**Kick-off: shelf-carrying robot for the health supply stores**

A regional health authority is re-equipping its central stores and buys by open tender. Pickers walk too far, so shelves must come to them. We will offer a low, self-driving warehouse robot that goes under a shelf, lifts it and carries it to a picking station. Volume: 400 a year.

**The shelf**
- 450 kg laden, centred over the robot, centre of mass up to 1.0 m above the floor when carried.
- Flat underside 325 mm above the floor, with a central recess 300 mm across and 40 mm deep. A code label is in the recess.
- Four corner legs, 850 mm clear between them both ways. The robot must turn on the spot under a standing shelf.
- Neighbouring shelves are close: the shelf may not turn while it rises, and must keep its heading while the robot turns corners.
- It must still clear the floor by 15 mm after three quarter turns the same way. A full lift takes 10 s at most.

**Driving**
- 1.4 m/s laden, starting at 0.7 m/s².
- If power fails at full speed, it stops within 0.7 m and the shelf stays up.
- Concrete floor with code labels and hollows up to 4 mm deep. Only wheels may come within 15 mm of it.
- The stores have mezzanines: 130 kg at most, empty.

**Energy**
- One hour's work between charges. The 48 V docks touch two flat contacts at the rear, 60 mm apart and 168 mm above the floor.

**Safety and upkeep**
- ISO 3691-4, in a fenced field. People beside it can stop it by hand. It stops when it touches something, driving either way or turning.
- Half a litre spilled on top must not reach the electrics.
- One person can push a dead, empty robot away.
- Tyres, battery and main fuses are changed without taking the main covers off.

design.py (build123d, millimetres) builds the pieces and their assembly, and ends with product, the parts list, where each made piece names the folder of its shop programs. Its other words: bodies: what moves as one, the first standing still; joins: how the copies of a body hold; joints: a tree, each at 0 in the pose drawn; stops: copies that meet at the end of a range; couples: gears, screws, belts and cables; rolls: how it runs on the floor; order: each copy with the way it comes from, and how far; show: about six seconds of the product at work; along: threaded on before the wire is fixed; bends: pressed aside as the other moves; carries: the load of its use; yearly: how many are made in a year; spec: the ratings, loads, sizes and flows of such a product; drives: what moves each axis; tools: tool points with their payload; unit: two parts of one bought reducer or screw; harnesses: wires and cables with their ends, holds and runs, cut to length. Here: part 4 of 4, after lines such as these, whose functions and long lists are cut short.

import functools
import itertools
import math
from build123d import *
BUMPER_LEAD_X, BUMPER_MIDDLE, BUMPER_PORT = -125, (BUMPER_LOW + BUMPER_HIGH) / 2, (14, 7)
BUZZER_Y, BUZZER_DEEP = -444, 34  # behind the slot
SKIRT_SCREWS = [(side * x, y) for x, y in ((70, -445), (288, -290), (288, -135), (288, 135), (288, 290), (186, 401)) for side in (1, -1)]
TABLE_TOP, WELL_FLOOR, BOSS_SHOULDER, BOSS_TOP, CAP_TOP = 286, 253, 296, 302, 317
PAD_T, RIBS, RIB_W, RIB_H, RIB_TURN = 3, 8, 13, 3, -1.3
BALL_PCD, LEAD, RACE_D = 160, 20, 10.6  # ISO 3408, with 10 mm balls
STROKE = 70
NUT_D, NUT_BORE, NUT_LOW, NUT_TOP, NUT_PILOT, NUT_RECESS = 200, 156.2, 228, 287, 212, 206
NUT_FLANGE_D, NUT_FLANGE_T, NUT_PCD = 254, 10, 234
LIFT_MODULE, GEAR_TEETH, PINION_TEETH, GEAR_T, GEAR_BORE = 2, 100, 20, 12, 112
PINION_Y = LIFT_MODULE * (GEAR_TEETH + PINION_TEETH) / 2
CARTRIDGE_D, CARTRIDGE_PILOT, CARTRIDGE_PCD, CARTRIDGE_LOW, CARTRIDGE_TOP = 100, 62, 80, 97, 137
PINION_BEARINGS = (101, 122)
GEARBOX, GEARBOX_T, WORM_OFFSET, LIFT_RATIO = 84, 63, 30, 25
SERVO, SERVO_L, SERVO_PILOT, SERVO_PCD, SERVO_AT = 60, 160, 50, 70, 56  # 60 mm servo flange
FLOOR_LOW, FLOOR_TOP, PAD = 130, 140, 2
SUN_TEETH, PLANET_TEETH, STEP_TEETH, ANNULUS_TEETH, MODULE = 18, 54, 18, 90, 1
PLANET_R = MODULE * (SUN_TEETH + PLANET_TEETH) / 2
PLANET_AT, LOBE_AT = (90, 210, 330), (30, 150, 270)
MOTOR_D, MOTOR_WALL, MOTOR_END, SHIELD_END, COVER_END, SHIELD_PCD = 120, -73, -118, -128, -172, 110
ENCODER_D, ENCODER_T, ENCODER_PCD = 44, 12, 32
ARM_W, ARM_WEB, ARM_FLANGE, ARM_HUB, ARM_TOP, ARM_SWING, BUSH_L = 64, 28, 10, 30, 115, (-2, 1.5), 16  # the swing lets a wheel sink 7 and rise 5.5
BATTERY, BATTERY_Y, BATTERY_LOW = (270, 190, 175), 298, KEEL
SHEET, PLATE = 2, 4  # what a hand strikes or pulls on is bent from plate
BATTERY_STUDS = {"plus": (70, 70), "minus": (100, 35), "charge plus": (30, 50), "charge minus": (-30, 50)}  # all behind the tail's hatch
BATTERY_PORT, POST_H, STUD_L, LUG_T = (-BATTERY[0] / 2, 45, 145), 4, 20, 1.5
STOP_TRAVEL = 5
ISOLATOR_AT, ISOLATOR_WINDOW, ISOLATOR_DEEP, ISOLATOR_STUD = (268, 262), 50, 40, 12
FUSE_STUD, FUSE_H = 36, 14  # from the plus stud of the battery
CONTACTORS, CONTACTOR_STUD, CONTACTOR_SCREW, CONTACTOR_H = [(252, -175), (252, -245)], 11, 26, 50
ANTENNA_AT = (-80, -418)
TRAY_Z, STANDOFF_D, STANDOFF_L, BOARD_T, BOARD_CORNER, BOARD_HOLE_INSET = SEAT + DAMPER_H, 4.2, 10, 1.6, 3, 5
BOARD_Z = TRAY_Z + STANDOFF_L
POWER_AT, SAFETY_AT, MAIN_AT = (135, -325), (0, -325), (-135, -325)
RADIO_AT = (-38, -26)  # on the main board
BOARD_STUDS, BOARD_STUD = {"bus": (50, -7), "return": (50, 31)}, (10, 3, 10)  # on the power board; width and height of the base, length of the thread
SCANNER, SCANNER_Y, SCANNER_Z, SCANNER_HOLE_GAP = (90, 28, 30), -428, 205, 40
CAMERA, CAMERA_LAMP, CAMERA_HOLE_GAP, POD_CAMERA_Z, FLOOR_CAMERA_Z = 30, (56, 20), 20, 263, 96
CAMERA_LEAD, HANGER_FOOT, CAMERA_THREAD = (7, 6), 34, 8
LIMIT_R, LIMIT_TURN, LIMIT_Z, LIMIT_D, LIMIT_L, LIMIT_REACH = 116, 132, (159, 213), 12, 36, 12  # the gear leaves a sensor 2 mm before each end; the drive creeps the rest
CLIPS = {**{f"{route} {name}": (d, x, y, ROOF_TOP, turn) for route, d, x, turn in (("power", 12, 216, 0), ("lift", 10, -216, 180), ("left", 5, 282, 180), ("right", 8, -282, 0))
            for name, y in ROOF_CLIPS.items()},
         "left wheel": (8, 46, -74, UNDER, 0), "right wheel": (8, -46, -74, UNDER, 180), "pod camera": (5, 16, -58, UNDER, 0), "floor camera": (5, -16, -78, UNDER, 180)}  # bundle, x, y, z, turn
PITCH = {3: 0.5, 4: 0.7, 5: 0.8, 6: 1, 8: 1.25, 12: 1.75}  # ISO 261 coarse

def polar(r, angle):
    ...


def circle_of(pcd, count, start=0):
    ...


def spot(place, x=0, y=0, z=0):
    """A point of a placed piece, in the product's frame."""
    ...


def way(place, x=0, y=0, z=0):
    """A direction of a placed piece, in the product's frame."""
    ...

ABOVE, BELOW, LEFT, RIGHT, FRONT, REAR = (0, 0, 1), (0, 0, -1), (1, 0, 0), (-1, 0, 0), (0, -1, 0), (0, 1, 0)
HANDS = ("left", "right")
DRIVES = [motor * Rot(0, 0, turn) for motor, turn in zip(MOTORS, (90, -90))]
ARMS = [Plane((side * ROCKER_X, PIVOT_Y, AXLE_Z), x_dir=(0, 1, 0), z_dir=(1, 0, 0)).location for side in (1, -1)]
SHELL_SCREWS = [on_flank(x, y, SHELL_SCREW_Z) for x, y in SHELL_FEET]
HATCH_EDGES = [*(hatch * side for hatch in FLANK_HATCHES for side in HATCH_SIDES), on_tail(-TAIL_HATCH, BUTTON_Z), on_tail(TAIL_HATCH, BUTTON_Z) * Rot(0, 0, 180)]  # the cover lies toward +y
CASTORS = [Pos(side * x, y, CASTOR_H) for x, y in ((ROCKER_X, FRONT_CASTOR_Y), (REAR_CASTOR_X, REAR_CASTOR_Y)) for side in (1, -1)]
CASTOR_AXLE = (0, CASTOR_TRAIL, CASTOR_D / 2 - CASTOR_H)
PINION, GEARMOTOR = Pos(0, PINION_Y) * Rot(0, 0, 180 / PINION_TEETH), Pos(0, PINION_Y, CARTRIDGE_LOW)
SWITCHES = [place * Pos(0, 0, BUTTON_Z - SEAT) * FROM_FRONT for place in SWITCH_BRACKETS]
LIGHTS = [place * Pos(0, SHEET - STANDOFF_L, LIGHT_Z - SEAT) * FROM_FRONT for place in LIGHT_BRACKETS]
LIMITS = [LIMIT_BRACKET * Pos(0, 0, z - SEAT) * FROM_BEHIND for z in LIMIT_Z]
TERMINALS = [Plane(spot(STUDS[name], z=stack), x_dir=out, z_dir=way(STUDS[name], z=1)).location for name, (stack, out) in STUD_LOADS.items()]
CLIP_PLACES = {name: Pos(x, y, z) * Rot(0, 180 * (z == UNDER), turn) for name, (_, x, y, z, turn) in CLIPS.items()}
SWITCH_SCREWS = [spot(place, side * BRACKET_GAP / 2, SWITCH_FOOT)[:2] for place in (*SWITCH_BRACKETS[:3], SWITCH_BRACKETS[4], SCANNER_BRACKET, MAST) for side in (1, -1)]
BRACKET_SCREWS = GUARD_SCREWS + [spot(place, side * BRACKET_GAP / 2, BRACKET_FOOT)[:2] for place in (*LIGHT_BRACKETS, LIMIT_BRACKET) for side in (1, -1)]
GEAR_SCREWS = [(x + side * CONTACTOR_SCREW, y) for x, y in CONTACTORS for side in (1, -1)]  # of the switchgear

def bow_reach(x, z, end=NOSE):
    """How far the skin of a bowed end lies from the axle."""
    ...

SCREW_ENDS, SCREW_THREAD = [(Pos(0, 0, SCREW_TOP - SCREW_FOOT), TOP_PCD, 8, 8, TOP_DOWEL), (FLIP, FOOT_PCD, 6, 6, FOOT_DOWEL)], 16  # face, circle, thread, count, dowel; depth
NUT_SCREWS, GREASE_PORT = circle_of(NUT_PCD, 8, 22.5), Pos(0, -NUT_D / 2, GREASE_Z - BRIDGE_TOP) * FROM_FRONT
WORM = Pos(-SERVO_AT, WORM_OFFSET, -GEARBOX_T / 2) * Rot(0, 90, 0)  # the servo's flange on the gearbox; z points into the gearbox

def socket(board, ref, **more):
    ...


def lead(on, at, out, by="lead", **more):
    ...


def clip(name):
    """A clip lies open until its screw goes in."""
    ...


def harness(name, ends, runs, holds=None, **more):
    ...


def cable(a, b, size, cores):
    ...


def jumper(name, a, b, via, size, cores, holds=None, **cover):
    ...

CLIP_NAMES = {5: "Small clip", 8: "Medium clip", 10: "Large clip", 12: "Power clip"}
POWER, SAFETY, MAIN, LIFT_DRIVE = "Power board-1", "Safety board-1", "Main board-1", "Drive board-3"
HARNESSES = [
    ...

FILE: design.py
    harness("Bumper", {"edge": lead("Bumper strip-1", (BUMPER_LEAD_X, -bow_reach(BUMPER_LEAD_X, BUMPER_MIDDLE), BUMPER_MIDDLE), REAR), "input": socket(SAFETY, "J10", keyed="by label")},
            [["edge", 275, (BUMPER_LEAD_X, -425, 85), (BUMPER_LEAD_X, -412, 140), (-85, -392, 200), "input"]],
            cables=[cable("edge", "input", 0.25, [("EDGE", "brown", 0.01), ("GND", "blue", 0.01)])]),
    jumper("Left light", socket(MAIN, "J5", keyed="by label"), socket("Light board-1", "J1"), [130, (-60, -398, 192), "tie", 270, (120, -392, 215), (205, -375, 235)], "AWG24",
           [("AUX_24V>+24V", "red", 0.05), ("LIGHT_L>GND", "black", 0.05)], {"tie": {"tie": "Scanner bracket-1", "at": (0, SCANNER_Y + PLATE + 1.5, 182), "along": LEFT}}, cover="twisted"),
    jumper("Right light", socket(MAIN, "J6", keyed="by label"), socket("Light board-2", "J1"), [100], "AWG24", [("AUX_24V>+24V", "red", 0.05), ("LIGHT_R>GND", "black", 0.05)], cover="twisted"),
    jumper("Buzzer", socket(MAIN, "J7", keyed="by label"), lead("Buzzer-1", spot(SWITCHES[3], z=-BUZZER_DEEP), REAR, "ferrule", row=LEFT, pitch=8),
           [270, (-132, -400, 188), (BUMPER_LEAD_X + 5, -412, 135), (-90, -408, 88), (-25, -395, 67)], "AWG24", [("AUX_24V", "red", 0.02), ("BUZZER", "black", 0.02)], cover="twisted"),
    harness("Antenna", {"antenna": lead("Antenna-1", (ANTENNA_AT[0] - 15, ANTENNA_AT[1], FLOOR_TOP + 5), RIGHT),
                        "radio": lead(MAIN, spot(Pos(*MAIN_AT, BOARD_Z + BOARD_T) * Pos(RADIO_AT), 6, 6, 3.2), ABOVE, "U.FL", exit=FRONT)},
            [["antenna", 150, (-150, -422, 165), "radio"]], cables=[{"kind": "coax", "d": 1.4, "from": "antenna", "to": "radio", "amps": 0.01}])]


def copies(name, count=1, batch=0):
    """The names of a batch of copies."""
    return [f"{name}-{batch * count + k + 1}" for k in range(count)]


def batch_of(batch, *kinds):
    """One batch of several kinds; a kind is a name, or a name and a count."""
    return [copy for kind in kinds for copy in (copies(kind, 1, batch) if isinstance(kind, str) else copies(*kind, batch))]


def made(material, finish, *names, **more):
    return {name: {"folder": name.lower().replace(" ", "_"), "material": material, "finish": finish, **more} for name in names}


def unit(name, material, finish, grams, **more):
    return {"bought": name, "material": material, "finish": finish, "grams": grams, **more}


def thread(male, d, start, end, pitch=None):
    return {"male": male, "d": d, "pitch": pitch or PITCH[d], "from": start, "to": end}


def stud_threads(places, post, high=STUD_L):
    return [thread(True, 6, (x, y, post), (x, y, post + high)) for x, y in places]


def put(names, direction, travel):
    return {"put": [names] if isinstance(names, str) else names, "from": direction, "travel": travel}


def group(name, first, *steps):
    return {"group": name, "steps": [{"put": [first] if isinstance(first, str) else first}, *steps]}


def hinge(name, on, at, axis, **more):
    return {"name": name, "type": "hinge", "on": on, "moves": name, "at": at, "axis": axis, **more}


CORNERS = ("front left", "front right", "rear left", "rear right")
WHEEL_MOTOR, WHEEL_BRAKE = "frameless servo motor 100 x 25, 48 V, 4 N m, 2500 rpm, 25 A", "spring-applied brake 3 N m, 24 V 20 W"
LIFT_MOTOR, LIFT_GEARBOX = "servo motor 60 mm, 48 V 400 W, 3000 rpm, with 24 V brake and multi-turn encoder", "right-angle worm gearbox 25:1 with slip clutch set to 32 N m, hollow shaft 14, for a 60 mm servo"
BALL_SCREW = "ground ball screw 160 x 20, ISO 3408, hollow, ends machined, with preloaded flanged nut and wipers, races 58 to 62 HRC, 350 kN static"  # a stop on the brakes gives 1600 of 4200 MPa
CASTOR, STOP_BUTTON = "twin-wheel stem castor 75 mm, M12, polyurethane, 250 kg", "emergency stop button 22 mm, 40 mm head, twist release, 2 NC"
BUZZER, RELEASE = "panel buzzer 22 mm, 24 V 20 mA, 85 dB", "keyed panel socket 22 mm, 2 poles, 24 V 5 A"
ISOLATOR, DAMPER = "battery isolator switch 22 mm, 60 V 100 A, M6 studs", "rubber buffer mount 15 x 15 M4, two studs 10 mm"
SCREWS = {"Shell": "ISO7380 M6x16", "Foot": "ISO4762 M6x16", "Skirt": "ISO4762 M6x16", "Belly": "ISO10642 M4x12", "Boss": "ISO4762 M4x16", "Turntable": "ISO4762 M8x25", "Hatch": "ISO7380 M4x8",
          "Flange": "ISO4762 M8x25", "Bridge": "ISO4762 M8x30", "Gear": "ISO4762 M6x20", "Cartridge": "ISO10642 M6x25", "Gearbox": "ISO4762 M6x30", "Lift motor": "ISO4762 M5x16", "Tray": "ISO10642 M4x12",
          "Drive": "ISO4762 M8x25", "Carrier": "ISO10642 M6x25", "Retainer": "ISO10642 M4x12", "Rim": "ISO10642 M5x16", "Housing": "ISO4762 M6x25", "Brake": "ISO4762 M4x45",
          "Cover": "ISO4762 M4x20", "Encoder": "ISO4762 M3x8", "Block": "ISO4762 M8x70", "Battery": "ISO4762 M5x12", "Charge block": "ISO4762 M4x50", "Contact": "ISO10642 M4x12",
          "Scanner": "ISO4762 M4x12", "Hanger": "ISO4762 M4x12", "Camera": "ISO4762 M3x8", "Bracket": "ISO4762 M4x12", "Board": "ISO4762 M3x8", "Lacing": "ISO4762 M3x8", "Clip": "ISO4762 M4x12"}
STANDARD = {"Clinch nut": "CLINCH M6", "Skirt washer": "ISO7089 M6", "Cap seal": "ORING 183x3", "Encoder magnet": "MAGNET 6x3", "Hatch insert": "INSERT M4x4",
            **dict.fromkeys(("Dowel", "Arm dowel", "Carrier dowel", "Block dowel"), "ISO2338 6x20"),
            "Terminal nut": "ISO4032 M6", "Bus nut": "ISO4032 M5", "Sensor nut": "ISO4035 M12x1", "Damper nut": "ISO4032 M4", "Standoff": "STANDOFF M3x10",
            **{f"{name} bearing {part}": f"BEARING {size}" for name, size in (("Front", 6804), ("Rear", 6002)) for part in ("inner", "outer")},
            **{f"{name} screw": size for name, size in SCREWS.items()}}


def drive_order(k):
    """A rocker is built on the bench: the drive from the motor outward, then the castor arm."""
    hand, outward, inward = HANDS[k], way(DRIVES[k], z=1), way(DRIVES[k], z=-1)
    ends, washers = ((1, LEFT), (2, RIGHT)), copies("Thrust washer", 6, k)

    def of(*kinds):
        return batch_of(k, *kinds)

    return [group(f"{hand} rotor", of("Sun shaft"), put(of("Wheel rotor"), inward, 95), put(of("Rear bearing inner", "Rear bearing outer"), inward, 60),
                  put(of("Front bearing inner", "Front bearing outer"), outward, 40), put(of("Brake key"), FRONT, 20), put(of("Magnet holder"), inward, 15), put(of("Encoder magnet"), inward, 10)),
            group(f"{hand} cover", of("Brake cover"), put(of("Wheel encoder"), inward, 20), put(of(("Encoder screw", 2)), outward, 55)),
            *(group(f"planet {n}", f"Planet gear-{n}", put(f"Planet spacer-{n}", outward, 50), put(f"Needle bearing-{2 * n - 1}", inward, 15), put(f"Needle bearing-{2 * n}", outward, 15))
              for n in range(3 * k + 1, 3 * k + 4)),
            group(f"{hand} wheel", of("Wheel rim"), {"put": of("Tyre"), "in_place": "poured"}),  # injection-moulded onto the primed rim
            group(f"{hand} case", of("Gear case"), put(of(("Planet pin", 3), ("Carrier dowel", 2)), outward, 30), put(of(("Arm dowel", 2)), FRONT, 20)),  # the pins are pressed through to the anvil
            group(f"{hand} hub", of("Wheel hub"), put(of("Inboard bearing inner", "Inboard bearing outer"), inward, 30), put(of("Hub seal"), inward, 15),
                  put(of("Outboard bearing inner", "Outboard bearing outer"), outward, 20)),
            group(f"{hand} arm", of("Castor arm"), *(put(f"Pivot bush-{2 * k + n}", side, 25) for n, side in ends), put(f"@front {hand} castor", BELOW, 30)),
            group(f"{hand} drive", of("Motor housing"), put(of("Shaft seal"), outward, 15), put(of("Wheel stator", "Wheel windings"), inward, 50),
                  put(f"@{hand} rotor", inward, 85), put(of("Wave washer"), inward, 55), put(of("End shield"), inward, 60), put(of("Brake disc"), inward, 50),
                  put(of("Brake"), inward, 50), put(of(("Brake screw", 3)), inward, 55), put(f"@{hand} cover", inward, 55), put(of(("Cover screw", 4)), inward, 80),
                  put(f"@{hand} case", outward, 30), put(of(("Housing screw", 3)), outward, 100), put(washers[::2], outward, 80), put([f"@planet {n}" for n in range(3 * k + 1, 3 * k + 4)], outward, 80),
                  put(washers[1::2], outward, 20), put(of("Planet carrier"), outward, 70), put(of(("Carrier screw", 6)), outward, 80), put(of("Seal sleeve"), outward, 60), put(f"@{hand} hub", outward, 60),
                  put(of("Bearing retainer"), outward, 10), put(of(("Retainer screw", 6)), outward, 20), put(f"@{hand} wheel", outward, 60), put(of(("Rim screw", 6)), outward, 25),
                  put(f"@{hand} arm", FRONT, 20), put(of(("Drive screw", 4)), FRONT, 140), put(of("Pivot pin"), outward, 100),
                  *(put(f"Pivot {kind}-{2 * k + n}", side, 30) for kind in ("block", "circlip") for n, side in ends))]


def clip_order(side, travel):
    names = [(k, name) for k, name in enumerate(CLIPS, 1) if way(CLIP_PLACES[name], z=1) == side]
    return [put([clip(name)["by"] for _, name in names], side, travel), put([f"Clip screw-{k}" for k, _ in names], side, travel)]


def terminal_order(kind):
    """The isolator's two studs lie level; the others stand."""
    return [put(copies(f"Terminal {kind}", len(TERMINALS))[:-2] + copies(f"Bus {kind}", 2), ABOVE, 25), put(copies(f"Terminal {kind}", len(TERMINALS))[-2:], RIGHT, 25)]


SERVO_OUT = way(GEARMOTOR * WORM, z=-1)
ORDER = [  # every screw, nut and castor stem but the electrical terminals goes in with medium thread locker
    {"put": ["Chassis-1"]}, put(copies("Dowel", 2, 1) + copies("Block dowel", 4), ABOVE, 25), put(copies("Bump stop", 2), BELOW, 110),
    put("Drain tube-1", ABOVE, 110), put(copies("Panel pad", 4), FRONT, 15),
    *(group(f"{corner} castor", batch_of(k, "Castor stem", "Castor fork", "Castor wheels")) for k, corner in enumerate(CORNERS)),
    put([f"@{corner} castor" for corner in CORNERS[2:]], BELOW, 90),
    *drive_order(0), *drive_order(1), put(["@left drive", "@right drive"], BELOW, 190), put(copies("Block screw", 8), BELOW, 130), put(copies("Droop screw", 2), BELOW, 130),
    group("gearbox", ["Lift gearbox-1", "Gearbox wheel-1", "Gearbox worm-1"], put(["Lift motor-1", "Lift motor rotor-1"], SERVO_OUT, 40), put(copies("Lift motor screw", 4), SERVO_OUT, 150)),
    group("gearmotor", "Pinion cartridge-1", put(["Pinion bearing inner-2", "Pinion bearing outer-2"], ABOVE, 20), put("Lift pinion-1", ABOVE, 95),
          put(["Pinion bearing inner-1", "Pinion bearing outer-1"], BELOW, 70), put("Pinion circlip-1", BELOW, 60), put("Pinion key-1", way(PINION, y=1), 20), put("@gearbox", BELOW, 60),
          put(copies("Gearbox screw", 4), ABOVE, 50)),
    put("@gearmotor", BELOW, 230), put(copies("Cartridge screw", 4), ABOVE, 115),
    group("limits", "Limit bracket-1", put(copies("Limit sensor", 2), way(LIMITS[0], z=1), 20), put(["Sensor nut-1", "Sensor nut-3"], way(LIMITS[0], z=-1), 20),
          put(["Sensor nut-2", "Sensor nut-4"], way(LIMITS[0], z=1), 30)),
    group("pod camera", "Camera mast-1", put("Camera-1", FRONT, 40), put(copies("Camera screw", 2), REAR, 20)),
    group("floor camera", "Camera hanger-1", put("Camera-2", FRONT, 40), put(copies("Camera screw", 2, 1), REAR, 20), put("Camera boot-1", BELOW, 15)),
    group("scanner", "Scanner bracket-1", put("Obstacle scanner-1", FRONT, 20), put(copies("Scanner screw", 2), REAR, 20)),
    *(group(f"{hand} light", f"Light bracket-{k + 1}", put(copies("Standoff", 2, 13 + k), way(LIGHTS[k], z=-1), 15), put(f"Light board-{k + 1}", way(LIGHTS[k], z=1), 15),
            put(copies("Board screw", 2, 12 + k), way(LIGHTS[k], z=1), 15)) for k, hand in enumerate(HANDS)),
    put(["@limits", "Gear guard-1", *copies("Mudguard", 2), "@pod camera", "@scanner", "@left light", "@right light", *copies("Switch bracket", 3), "Switch bracket-5",
         *copies("Contactor", 2), "Antenna-1"], ABOVE, 100),
    put(copies("Bracket screw", len(BRACKET_SCREWS + GEAR_SCREWS + SWITCH_SCREWS)), ABOVE, 20), put(["@floor camera", "Switch bracket-4", "Braking resistor-1"], BELOW, 130),

    put(copies("Hanger screw", 8), BELOW, 140), put("Buzzer-1", FRONT, 40), put("Buzzer nut-1", REAR, 36), put("Release socket-1", RIGHT, 35), put("Release socket nut-1", LEFT, 28),
    *(put([f"Stop button {part}-{k + 1}" for part in parts], way(SWITCHES[k], z=side), 20) for k in (0, 1) for parts, side in ((["body", "head"], 1), (["nut"], -1), (["contacts"], -1))),
    put("Isolator-1", RIGHT, 20), put("Isolator nut-1", LEFT, 20), put("Isolator key-1", LEFT, 20),
    group("strap", "Battery strap-1", put("Strap pad-1", BELOW, 80)), put("@strap", ABOVE, 90), put(copies("Battery screw", 2), ABOVE, 20),
    group("battery", "Battery tray-1", put("Battery-1", ABOVE, 30)), put("@battery", BELOW, 220), put(copies("Tray screw", 4), BELOW, 45),
    put("Charge block-1", ABOVE, 80), put(copies("Charge block screw", 2), ABOVE, 60), put([*copies("Charge contact", 2), "Contactor link-1", "Main fuse-1"], ABOVE, 80), put(copies("Contact screw", 2), REAR, 20),
    *(group(f"shell bracket {n}", f"Shell bracket-{n}", put(f"Clinch nut-{n}", way(place, z=-1), 10)) for n, place in enumerate(SHELL_SCREWS, 1)),
    put([f"@shell bracket {n}" for n in range(1, 7)], ABOVE, 80), put(copies("Foot screw", 6), ABOVE, 25),
    put([*copies("Damper", 4), *copies("Damper stud", 8)], ABOVE, 20),
    group("power board", POWER, put(copies("Board stud", 2), ABOVE, 10)),
    group("electronics", "Electronics tray-1", put(copies("Standoff", 26), BELOW, 15), put(copies("Heat block", 3), ABOVE, 15), put(copies("Gap pad", 3), ABOVE, 15),
          put([*copies("Drive board", 3), "@power board", "Safety board-1", "Main board-1", "Lacing bar-1"], ABOVE, 15),
          put(copies("Board screw", 24) + copies("Lacing screw", 2), ABOVE, 15)),
    put("@electronics", ABOVE, 120), put(copies("Damper nut", 4), ABOVE, 20),
    group("skirt", "Skirt-1", put("Bumper strip-1", FRONT, 380)), put("@skirt", BELOW, 110), group("rear skirt", "Rear skirt-1", put("Tail edge-1", REAR, 360)), put("@rear skirt", REAR, 360),
    put(copies("Skirt washer", len(SKIRT_SCREWS)), BELOW, 100), put(copies("Skirt screw", len(SKIRT_SCREWS)), BELOW, 120),
    *(step for pair in zip(clip_order(ABOVE, 20), clip_order(BELOW, 120)) for step in pair),  # the harnesses are laid into the open clips, and then the screws close these
    *(put(f"Terminal {kind}-{len(TERMINALS) + 1}", ABOVE, 25) for kind in ("washer", "nut")), put("Logic fuse-1", ABOVE, 20), *terminal_order("washer"), *terminal_order("nut"), *terminal_order("boot"),
    group("lift", ["Ball nut-1", "Ball screw-1"], put("End buffer-2", ABOVE, 10), put("Grease nipple-1", FRONT, 35), put("Bridge-1", BELOW, 80), put(copies("Flange screw", 8), BELOW, 90),
          group("gear", "Lift gear-1", put("Dowel-2", ABOVE, 20), put("End buffer-1", ABOVE, 10)), put("@gear", BELOW, 20), put(copies("Gear screw", 6), BELOW, 40)),
    put("@lift", ABOVE, 180), put(copies("Bridge screw", 8), ABOVE, 40),
    group("belly", "Belly plate-1", put("Belly window-1", ABOVE, 10)), put("@belly", BELOW, 40), put(copies("Belly screw", 6), BELOW, 45),
    *(group(f"hatch strip {k + 1}", f"Hatch strip-{k + 1}", put(copies("Hatch insert", 2, k), way(edge, z=1), 10)) for k, edge in enumerate(HATCH_EDGES)),
    group("shell", "Shell-1", {"put": ["Front panel-1"], "path": [(0, 40, 0), (0, 0, -180)]}, put(["Left lens-1", "Right lens-1"], FRONT, 20), put("Drain spout-1", BELOW, 140),
          put([f"@hatch strip {k + 1}" for k in range(len(HATCH_EDGES))], BELOW, 170)),
    put("@shell", ABOVE, 220), *(put(copies(f"Shell {part}", 3, k), way(SHELL_SCREWS[3 * k], z=1), 25) for k in (0, 1) for part in ("washer", "screw")),
    put("Left cover-1", LEFT, 30), put("Right cover-1", RIGHT, 30), put("Tail cover-1", way(SWITCHES[0], z=1), 80),
    *(put(copies("Hatch screw", 2, k), way(edge, z=1), 20) for k, edge in enumerate(HATCH_EDGES)),
    group("turntable", "Turntable-1", put("Dowel-1", ABOVE, 30), put("Load pad-1", ABOVE, 30), put("Boss ring-1", ABOVE, 20), put(copies("Boss screw", 4), ABOVE, 30)),
    put("@turntable", ABOVE, 70), put(copies("Turntable screw", 8), ABOVE, 45), group("cap", "Cap-1", put("Cap window-1", ABOVE, 10), put("Cap seal-1", BELOW, 15)), put("@cap", ABOVE, 20)]

product = {
    "name": "Shelf-lifting warehouse drive unit",
    "yearly": 400,
    "pieces": {
        # A heat treater brings the castings to T6 between foundry and mill; the shop has no furnace for that.
        **made("aluminium A356", "cast aluminium", "Chassis", "Gear case"),
        **made("aluminium A356", "#333333 paint", "Turntable"),
        **made("ABS", "#ff6a14 plastic", "Shell", "Left cover", "Right cover", "Tail cover", "Hatch strip"),
        **made("ABS", "#747b7c plastic", "Skirt", "Rear skirt"),
        **made("ABS", "#3c3c3c plastic", "Boss ring", "Drain spout"),
        **made("PC", "#121212 plastic", "Front panel"),
        **made("PC", "#00f0f0 plastic", "Left lens", "Right lens"),
        **made("PC", "#e4e4e6 paint", "Cap"),
        **made("rubber NBR", "#333333 rubber", "Load pad", "End buffer", "Camera boot"),
        **made("TPU", "#b8451f rubber", "Tyre"),
        **made("brass C360", "brass", "Magnet holder"),
        **made("acetal (POM)", "black plastic", "Charge block", "Planet spacer"),
        **made("aluminium 6061-T6", "aluminium", "Bridge", "Pinion cartridge", "Planet carrier", "Wheel rim", "Motor housing", "Pivot block", "Castor arm"),
        **made("aluminium 6063-T6", "aluminium", "Drain tube", "Heat block"),
        **made("aluminium 5052-H32", "aluminium", "Belly plate", "Electronics tray"),
        **made("aluminium 3003-H14", "aluminium", "Brake cover"),
        **made("bearing steel 100Cr6", "ground steel", "Seal sleeve"),
        **made("alloy steel 42CrMo4", "ground steel", "Lift gear", "Lift pinion", "Wheel hub"),
        **made("case-hardening steel 16MnCr5", "ground steel", "Planet gear", "Sun shaft"),
        **made("steel C45", "blackened steel", "End shield", "Pivot pin"),
        **made("mild steel S235", "zinc steel", "Scanner bracket", "Switch bracket", "Lacing bar", "Camera mast"),
        **made("galvanised steel DX51D", "zinc steel", "Shell bracket", "Bearing retainer", "Battery tray", "Battery strap", "Limit bracket",
               "Camera hanger", "Light bracket", "Gear guard", "Mudguard"),
        **made("copper", "silver", "Charge contact", "Contactor link"),
        **made("FR4", "green", "Drive board", "Power board", "Safety board", "Main board", "Light board"),
        **{name: {"bought": size} for name, size in STANDARD.items()},
        "Ball screw": unit(BALL_SCREW, "hardened steel", "ground steel", 7500,
                           threads=[thread(False, d, spot(end, x, y), spot(end, x, y, -SCREW_THREAD)) for end, pcd, d, count, _ in SCREW_ENDS for x, y in circle_of(pcd, count)]),
        "Ball nut": unit(BALL_SCREW, "hardened steel", "ground steel", 6600,
                         threads=[*(thread(False, 8, (x, y, 0), (x, y, NUT_FLANGE_T)) for x, y in NUT_SCREWS), thread(False, 6, spot(GREASE_PORT), spot(GREASE_PORT, z=-8))]),
        "Cap window": unit("infrared window 203 x 1.5, clear polycarbonate with a pearl cold-mirror film, passes 90% at 850 nm without haze", "PC", "#e4e4e6 plastic", 58),
        "Tail edge": unit("safety contact edge 20 x 12, EPDM, self-adhesive, with 8k2 end resistor", "rubber", "black rubber", 190),
        "Board stud": unit("solder terminal with M5 stud, tinned brass, 85 A", "brass", "silver", 4, threads=[thread(True, 5, (0, 0, BOARD_STUD[1]), (0, 0, sum(BOARD_STUD[1:])))]),
        **{f"{name} washer": unit(f"conical spring washer M{d}, DIN 6796", "spring steel", "zinc steel", grams) for name, d, grams in (("Terminal", 6, 1.4), ("Bus", 5, 0.7))},
        **{f"{name} boot": unit(f"push-on insulating cap for an M{d} terminal, silicone rubber", "silicone", "black rubber", grams) for name, d, grams in (("Terminal", 6, 4), ("Bus", 5, 1.4))},
        "Grease nipple": unit("flush grease nipple M6, DIN 3405 form A", "steel", "zinc steel", 2, threads=[thread(True, 6, (0, 0, 0), (0, 0, -5.5))]),
        **{f"Pinion bearing {part}": unit("cylindrical roller bearing NJ 205, 25 x 52 x 15, 27 kN static", "bearing steel", "ground steel", grams) for part, grams in (("inner", 42), ("outer", 98))},
        "Thrust washer": unit("hardened thrust washer 6 x 15 x 1", "hardened steel", "ground steel", 1.2),
        "Shell washer": unit("large plain washer 6.4 x 18 x 1.6, ISO 7093", "steel", "zinc steel", 2.8),
        "Panel pad": unit("self-adhesive rubber strip 7 x 4, 60 long", "rubber", "black rubber", 2),
        "Gap pad": unit("insulating thermal gap pad 76 x 20 x 2.5, 3 W/mK, self-adhesive", "silicone", "grey rubber", 9),
        "Bumper strip": unit("safety contact edge 9 x 3, EPDM, self-adhesive, with 8k2 end resistor", "rubber", "black rubber", 45),
        "Belly window": unit("glass window 80 x 2", "glass", "clear", 25),
        "Pinion key": unit("parallel key 5 x 5 x 32, DIN 6885 form A", "steel", "steel", 6),
        "Brake key": unit("parallel key 5 x 5 x 16, DIN 6885 form A", "steel", "steel", 3),
        "Pinion circlip": unit("shaft circlip DIN 471 25 x 1.2, groove 23.9 x 1.3", "spring steel", "blackened steel", 1.9, flexible=True),
        "Pivot circlip": unit("shaft circlip DIN 471 16 x 1, groove 15.2 x 1.1", "spring steel", "blackened steel", 0.8, flexible=True),
        "Lift gearbox": unit(LIFT_GEARBOX, "aluminium", "#8c98a4 paint", 1250, threads=[
            *(thread(False, 6, (x, y, 0), (x, y, -13)) for x, y in circle_of(CARTRIDGE_PCD, 4, 45)),
            *(thread(False, 5, spot(WORM, x, y), spot(WORM, x, y, 12)) for x, y in circle_of(SERVO_PCD, 4, 45))]),
        "Gearbox wheel": unit(LIFT_GEARBOX, "bronze", "bronze", 340),
        "Gearbox worm": unit(LIFT_GEARBOX, "hardened steel", "steel", 125),
        "Lift motor": unit(LIFT_MOTOR, "aluminium", "black paint", 1100),
        "Lift motor rotor": unit(LIFT_MOTOR, "steel", "steel", 320),
        "Needle bearing": unit("needle roller and cage bearing K 6 x 10 x 13", "bearing steel", "steel", 1.9),
        "Wave washer": unit("wave spring washer 25 x 31.5 for a 32 mm bearing, 90 N at 1.5 mm", "spring steel", "blackened steel", 1),
        "Planet pin": unit("hardened dowel pin 6 x 80, steel, ISO 8734", "hardened steel", "ground steel", 18),
        "Hub seal": unit("rotary shaft seal 105 x 125 x 7, type A, nbr", "rubber", "black rubber", 45),
        "Shaft seal": unit("rotary shaft seal 20 x 30 x 5, type A, nbr", "rubber", "black rubber", 5),
        **{f"{name} bearing {part}": unit(f"thin section bearing {size}, radial, C3", "bearing steel", "ground steel", grams)
           for name, size, masses in (("Inboard", "61820, 100 x 125 x 13", (165, 142)), ("Outboard", "61817, 85 x 110 x 13", (143, 124))) for part, grams in zip(("inner", "outer"), masses)},
        "Wheel stator": unit(WHEEL_MOTOR, "electrical steel", "steel", 540),
        "Wheel windings": unit(WHEEL_MOTOR, "copper", "copper", 420),
        "Wheel rotor": unit(WHEEL_MOTOR, "steel", "nickel", 410),
        "Brake": unit(WHEEL_BRAKE, "steel", "zinc steel", 820),
        "Brake disc": unit(WHEEL_BRAKE, "steel", "dark grey paint", 80),
        "Wheel encoder": unit("magnetic encoder 44 mm, 1024 lines, 5 V", "aluminium", "black paint", 35, threads=[thread(False, 3, (x, y, 0), (x, y, 8)) for x, y in circle_of(ENCODER_PCD, 2)]),
        "Pivot bush": unit("flanged composite bush 16 x 18 x 17, flange 24", "bronze", "bronze", 8),
        "Bump stop": unit("rubber bump stop 25 x 10, 70 Shore A, stud M6 x 10", "rubber", "black rubber", 12, threads=[thread(True, 6, (0, 0, 0), (0, 0, -10))]),
        "Droop screw": unit("shoulder screw 10 x 50, M8, ISO 7379, 12.9", "steel", "blackened steel", 45, threads=[thread(True, 8, (0, 0, 0), (0, 0, -13))]),
        "Castor stem": unit(CASTOR, "steel", "zinc steel", 115, threads=[thread(True, 12, (0, 0, 0), (0, 0, 20))]),
        "Castor fork": unit(CASTOR, "steel", "zinc steel", 400),
        "Castor wheels": unit(CASTOR, "polyurethane on steel", "#b8451f plastic", 420),
        "Battery": unit("lithium iron phosphate battery pack 48 V 30 Ah, 15 in series, 60 A and 150 A peak, with protection board, thermistor and switched charge port", "ABS", "#27425f plastic", 16000,
                        threads=stud_threads(BATTERY_STUDS.values(), BATTERY[2] + POST_H)),
        "Strap pad": unit("self-adhesive EPDM foam strip 25 x 5, 250 long", "foam", "black rubber", 5),
        "Main fuse": unit("battery terminal fuse 60 A 80 V on its carrier, M6 tag and M6 stud", "PA6", "black plastic", 45, threads=stud_threads([(FUSE_STUD, 0)], FUSE_H)),
        "Contactor": unit("sealed DC contactor 100 A 80 V, coil 24 V 4 W with TVS suppressor, mirror contact, M6 studs", "PA6", "black plastic", 190, threads=stud_threads([(0, CONTACTOR_STUD), (0, -CONTACTOR_STUD)], CONTACTOR_H)),
        "Braking resistor": unit("aluminium-housed resistor 1.5 ohm 150 W, with thermal cut-out and leads", "aluminium", "brass", 180),
        "Logic fuse": unit("blade fuse 5 A 80 V in a stud-mount holder, M6 tag, with lead", "PA6", "black plastic", 18),
        "Release socket": unit(RELEASE, "PA6", "black plastic", 16, threads=[thread(True, 22, (0, 0, -13), (0, 0, -0.5), 1.5)]),
        "Release socket nut": unit(RELEASE, "PA6", "grey plastic", 4, threads=[thread(False, 22, (0, 0, -8), (0, 0, -2), 1.5)]),
        "Antenna": unit("dual-band WLAN antenna, adhesive foot, with coax lead", "ABS", "black plastic", 25),
        "Stop button body": unit(STOP_BUTTON, "PA6", "yellow plastic", 14, threads=[thread(True, 22, (0, 0, -13), (0, 0, -0.5), 1.5)]),
        "Stop button head": unit(STOP_BUTTON, "PA6", "red plastic", 14),
        "Stop button nut": unit(STOP_BUTTON, "PA6", "grey plastic", 4, threads=[thread(False, 22, (0, 0, -8), (0, 0, -2), 1.5)]),
        "Stop button contacts": unit(STOP_BUTTON, "PA6", "grey plastic", 28),
        "Isolator": unit(ISOLATOR, "PA6", "black plastic", 110, threads=[thread(True, 22, (0, 0, -PLATE), (0, 0, 10), 1.5), *stud_threads([(ISOLATOR_STUD, 0), (-ISOLATOR_STUD, 0)], -ISOLATOR_DEEP, -STUD_L)]),
        "Isolator nut": unit(ISOLATOR, "PA6", "grey plastic", 4, threads=[thread(False, 22, (0, 0, -8), (0, 0, -2), 1.5)]),
        "Isolator key": unit(ISOLATOR, "PA6", "red plastic", 9),
        "Buzzer": unit(BUZZER, "PA6", "black plastic", 16, threads=[thread(True, 22, (0, 0, -13), (0, 0, -0.5), 1.5)]),
        "Buzzer nut": unit(BUZZER, "PA6", "grey plastic", 4, threads=[thread(False, 22, (0, 0, -8), (0, 0, -2), 1.5)]),
        "Obstacle scanner": unit("infrared time-of-flight obstacle sensor 24 V 3 W, two safety outputs", "aluminium", "black paint", 130,
                                 threads=[thread(False, 4, (x, 0, 0), (x, -12, 0)) for x in (SCANNER_HOLE_GAP / 2, -SCANNER_HOLE_GAP / 2)]),
        "Limit sensor": unit("inductive proximity sensor M12 x 1, 4 mm, PNP, 10 to 30 V", "brass", "nickel", 20, threads=[thread(True, LIMIT_D, (0, 0, 0), (0, 0, LIMIT_L - 5), 1)]),
        "Camera": unit("code-reading camera 30 mm with infrared ring light, CAN, 24 V 2.4 W", "aluminium", "black paint", 110,
                       threads=[thread(False, 3, (x, CAMERA / 2, CAMERA / 2), (x, CAMERA / 2 - CAMERA_THREAD, CAMERA / 2)) for x in (CAMERA_HOLE_GAP / 2, -CAMERA_HOLE_GAP / 2)]),
        "Damper": unit(DAMPER, "rubber", "black rubber", 2.4),
        "Damper stud": unit(DAMPER, "steel", "zinc steel", 2.9, threads=[thread(True, 4, (0, 0, 0), (0, 0, -10))]),
        **{name: unit(f"nylon P-clip {d} mm, 10 wide, M4, black", "PA6", "black plastic", 1, flexible=True) for d, name in CLIP_NAMES.items()},
    },
    "bodies": {
        "frame": ["Chassis-1"],
        "lift": batch_of(0, "Ball screw", "Turntable", "Load pad", "Boss ring", ("Boss screw", 4), "Cap", "Cap window", "Cap seal", ("Turntable screw", 8), ("Dowel", 2), "Lift gear", ("Gear screw", 6), "End buffer"),
        "pinion": batch_of(0, "Lift pinion", "Pinion key", "Pinion circlip", ("Pinion bearing inner", 2), "Gearbox wheel"),
        "lift rotor": ["Lift motor rotor-1", "Gearbox worm-1"],
        **{f"{hand} wheel": batch_of(k, "Wheel hub", "Wheel rim", "Tyre", ("Rim screw", 6), "Hub seal", "Inboard bearing outer", "Outboard bearing outer") for k, hand in enumerate(HANDS)},
        **{f"{hand} rotor": batch_of(k, "Sun shaft", "Wheel rotor", "Front bearing inner", "Rear bearing inner", "Brake key", "Brake disc", "Magnet holder", "Encoder magnet") for k, hand in enumerate(HANDS)},
        **{f"planet {k + 1}": batch_of(k, "Planet gear", ("Needle bearing", 2), "Planet spacer") for k in range(6)},
        **{f"{hand} rocker": batch_of(k, "Castor arm", ("Pivot bush", 2), "Castor stem", "Gear case", ("Drive screw", 4), ("Arm dowel", 2), ("Carrier dowel", 2), "Planet carrier", ("Carrier screw", 6),
                                      ("Planet pin", 3), ("Thrust washer", 6), "Seal sleeve", "Inboard bearing inner", "Outboard bearing inner", "Bearing retainer", ("Retainer screw", 6),
                                      "Motor housing", ("Housing screw", 3), "Wheel stator", "Wheel windings", "Shaft seal", "Front bearing outer", "Rear bearing outer", "Wave washer", "End shield",
                                      "Brake", ("Brake screw", 3), "Brake cover", ("Cover screw", 4), "Wheel encoder", ("Encoder screw", 2)) for k, hand in enumerate(HANDS)},
        **{f"{corner} swivel": copies("Castor fork", 1, k) for k, corner in enumerate(CORNERS)},
        **{f"{corner} castor": copies("Castor wheels", 1, k) for k, corner in enumerate(CORNERS)},
        **{f"{hand} stop": copies("Stop button head", 1, k) for k, hand in enumerate(HANDS)},
        "isolator": ["Isolator key-1"],
    },
    "joins": [
        ["Front panel-1", "Shell-1", "glue"], ["Left lens-1", "Front panel-1", "glue"], ["Right lens-1", "Front panel-1", "glue"], ["Bumper strip-1", "Skirt-1", "glue"],
        ["Belly window-1", "Belly plate-1", "glue"], ["Load pad-1", "Turntable-1", "glue"], ["Strap pad-1", "Battery strap-1", "glue"], ["Antenna-1", "Chassis-1", "glue"],
        ["Cap window-1", "Cap-1", "glue"], ["Tail edge-1", "Rear skirt-1", "glue"], ["Camera boot-1", "Camera-2", "glue"], ["End buffer-1", "Lift gear-1", "glue"], ["End buffer-2", "Ball nut-1", "glue"],
        *([name, "Shell-1", "glue"] for name in copies("Hatch strip", 6)), *([f"Hatch insert-{n}", f"Hatch strip-{(n + 1) // 2}", "press"] for n in range(1, 13)),
        *([f"Board stud-{n}", other, how] for n in (1, 2) for other, how in ((POWER, "solder"), (f"Bus boot-{n}", "press"))),
        *([f"Terminal boot-{n}", on, "press"] for n, on in enumerate(4 * ["Battery-1"] + ["Main fuse-1"] + 2 * ["Contactor-1"] + 2 * ["Contactor-2"] + 2 * ["Isolator-1"], 1)),
        ["Cap seal-1", "Boss ring-1", "press"],  # the O-ring is squeezed 10% and holds by friction
        ["Drain spout-1", "Shell-1", "glue"], ["Drain tube-1", "Chassis-1", "glue"], *([pad, "Chassis-1", "glue"] for pad in copies("Panel pad", 4)),
        *([f"Heat block-{n}", other, "glue"] for n in (1, 2, 3) for other in ("Electronics tray-1", f"Gap pad-{n}")), *([f"Clinch nut-{n}", f"Shell bracket-{n}", "press"] for n in range(1, 7)),
        *([f"Dowel-{n}", seat, "press"] for n, seat in enumerate(("Turntable-1", "Lift gear-1", "Chassis-1", "Chassis-1"), 1)),
        *([pin, f"Gear case-{k + 1}", "press"] for k in (0, 1) for pin in batch_of(k, ("Planet pin", 3), ("Arm dowel", 2), ("Carrier dowel", 2))),
        *([f"Block dowel-{n}", "Chassis-1", "press"] for n in range(1, 5)), *([f"Pivot bush-{n}", f"Castor arm-{(n + 1) // 2}", "press"] for n in range(1, 5)),
        *([f"Standoff-{n}", "Electronics tray-1" if n < 27 else f"Light bracket-{(n - 25) // 2}", "press"] for n in range(1, 31)),
        *([f"{a}-{n}", b if b.endswith("-1") else f"{b}-{n}", how] for n in (1, 2) for a, b, how in (
            ("Pinion bearing inner", "Lift pinion-1", "press"), ("Pinion bearing outer", "Pinion cartridge-1", "glue"), ("Seal sleeve", "Planet carrier", "glue"), ("Tyre", "Wheel rim", "overmould"),
            ("Hub seal", "Wheel hub", "press"), ("Shaft seal", "Motor housing", "press"), ("Inboard bearing inner", "Planet carrier", "glue"), ("Inboard bearing outer", "Wheel hub", "press"),
            ("Outboard bearing inner", "Planet carrier", "glue"), ("Outboard bearing outer", "Wheel hub", "press"), ("Front bearing inner", "Sun shaft", "press"),
            ("Front bearing outer", "Motor housing", "glue"), ("Rear bearing inner", "Sun shaft", "press"),
            ("Wheel stator", "Motor housing", "glue"), ("Wheel rotor", "Sun shaft", "glue"), ("Magnet holder", "Sun shaft", "glue"), ("Encoder magnet", "Magnet holder", "glue")))],
    "joints": [
        *(hinge(f"{hand} rocker", "frame", spot(arm), LEFT, range=ARM_SWING) for hand, arm in zip(HANDS, ARMS)),
        *(hinge(f"{hand} wheel", f"{hand} rocker", spot(drive), LEFT) for hand, drive in zip(HANDS, DRIVES)),
        {**hinge("lift", "frame", (0, 0, (NUT_LOW + NUT_TOP) / 2), ABOVE, range=(0, 360 * STROKE / LEAD)), "type": "screw", "pitch": LEAD},
        hinge("pinion", "frame", (0, PINION_Y, PINION_BEARINGS[1]), ABOVE),
        hinge("lift rotor", "frame", spot(GEARMOTOR * WORM), LEFT),
        *(hinge(f"{hand} rotor", f"{hand} rocker", spot(drive, z=MOTOR_WALL), LEFT) for hand, drive in zip(HANDS, DRIVES)),
        *(hinge(f"planet {k + 1}", f"{HANDS[k // 3]} rocker", spot(drive, *polar(PLANET_R, a)), LEFT) for k, (drive, a) in enumerate(itertools.product(DRIVES, PLANET_AT))),
        *(hinge(f"{corner} swivel", on, spot(place, z=-12), ABOVE) for corner, on, place in zip(CORNERS, ("left rocker", "right rocker", "frame", "frame"), CASTORS)),
        *(hinge(f"{corner} castor", f"{corner} swivel", spot(place, *CASTOR_AXLE), LEFT) for corner, place in zip(CORNERS, CASTORS)),
        *({**hinge(f"{hand} stop", "frame", spot(SWITCHES[k], z=10), way(SWITCHES[k], z=-1), range=(0, STOP_TRAVEL), holds_by=batch_of(k, "Stop button body", "Stop button head")), "type": "slide"} for k, hand in enumerate(HANDS)),
        hinge("isolator", "frame", spot(SWITCHES[2]), LEFT, range=(0, 90), holds_by=["Isolator-1", "Isolator key-1"])],
    "stops": [{"joint": f"{hand} rocker", "at": end, "between": batch_of(k, "Castor arm", stop)} for k, hand in enumerate(HANDS) for end, stop in zip(ARM_SWING, ("Bump stop", "Droop screw"))],
    "bends": [batch_of(k, "Bump stop", "Castor arm") for k in (0, 1)],
    "couples": [
        {"follows": "pinion", "drive": "lift", "ratio": -GEAR_TEETH / PINION_TEETH, "between": ["Lift pinion-1", "Lift gear-1"]},
        {"follows": "lift rotor", "drive": "pinion", "ratio": LIFT_RATIO, "between": ["Gearbox worm-1", "Gearbox wheel-1"], "unit": True},
        *({"follows": f"planet {k + 1}", "drive": f"{HANDS[k // 3]} wheel", "ratio": ANNULUS_TEETH / STEP_TEETH, "between": [f"Planet gear-{k + 1}", f"Wheel hub-{k // 3 + 1}"]} for k in range(6)),
        *({"follows": f"{hand} rotor", "drive": f"planet {3 * k + 1}", "ratio": -PLANET_TEETH / SUN_TEETH, "between": [f"Sun shaft-{k + 1}", f"Planet gear-{3 * k + 1}"]} for k, hand in enumerate(HANDS))],
    "drives": [*({"joint": f"{hand} wheel", "by": batch_of(k, "Wheel stator", "Wheel rotor"), "rated": 54, "peak": 150, "speed": 1000, "brake": True} for k, hand in enumerate(HANDS)),
               {"joint": "lift", "by": ["Lift motor-1", "Lift motor rotor-1"], "rated": 85, "peak": 130, "speed": 144, "brake": True}],  # the lift's current is limited to what the worm gear bears
    "tools": [{"on": "Load pad-1", "at": (0, 0, TABLE_TOP + PAD_T + RIB_H), "payload_kg": 450}],
    "carries": [{"on": ["Load pad-1"], "newtons": 4415}],
    "rolls": {"along": FRONT, "wheels": [*([f"{hand} wheel", f"Tyre-{k}"] for k, hand in enumerate(HANDS, 1)), *([f"{corner} castor", f"Castor wheels-{k}"] for k, corner in enumerate(CORNERS, 1))]},
    "harnesses": HARNESSES,
    "order": ORDER,
    "show": [{"light": True, "seconds": 0.4}, {"move": {"roll": 300}, "seconds": 1.2}, {"move": {"lift": 360 * STROKE / LEAD}, "seconds": 2.4}, {"move": {"roll": 600}, "seconds": 1.2}, {"move": {"lift": 0}, "seconds": 1.6}],
    "spec": {"grams": 115000, "size": [946, 661, 317], "volts": 48, "watts": 2750},
}
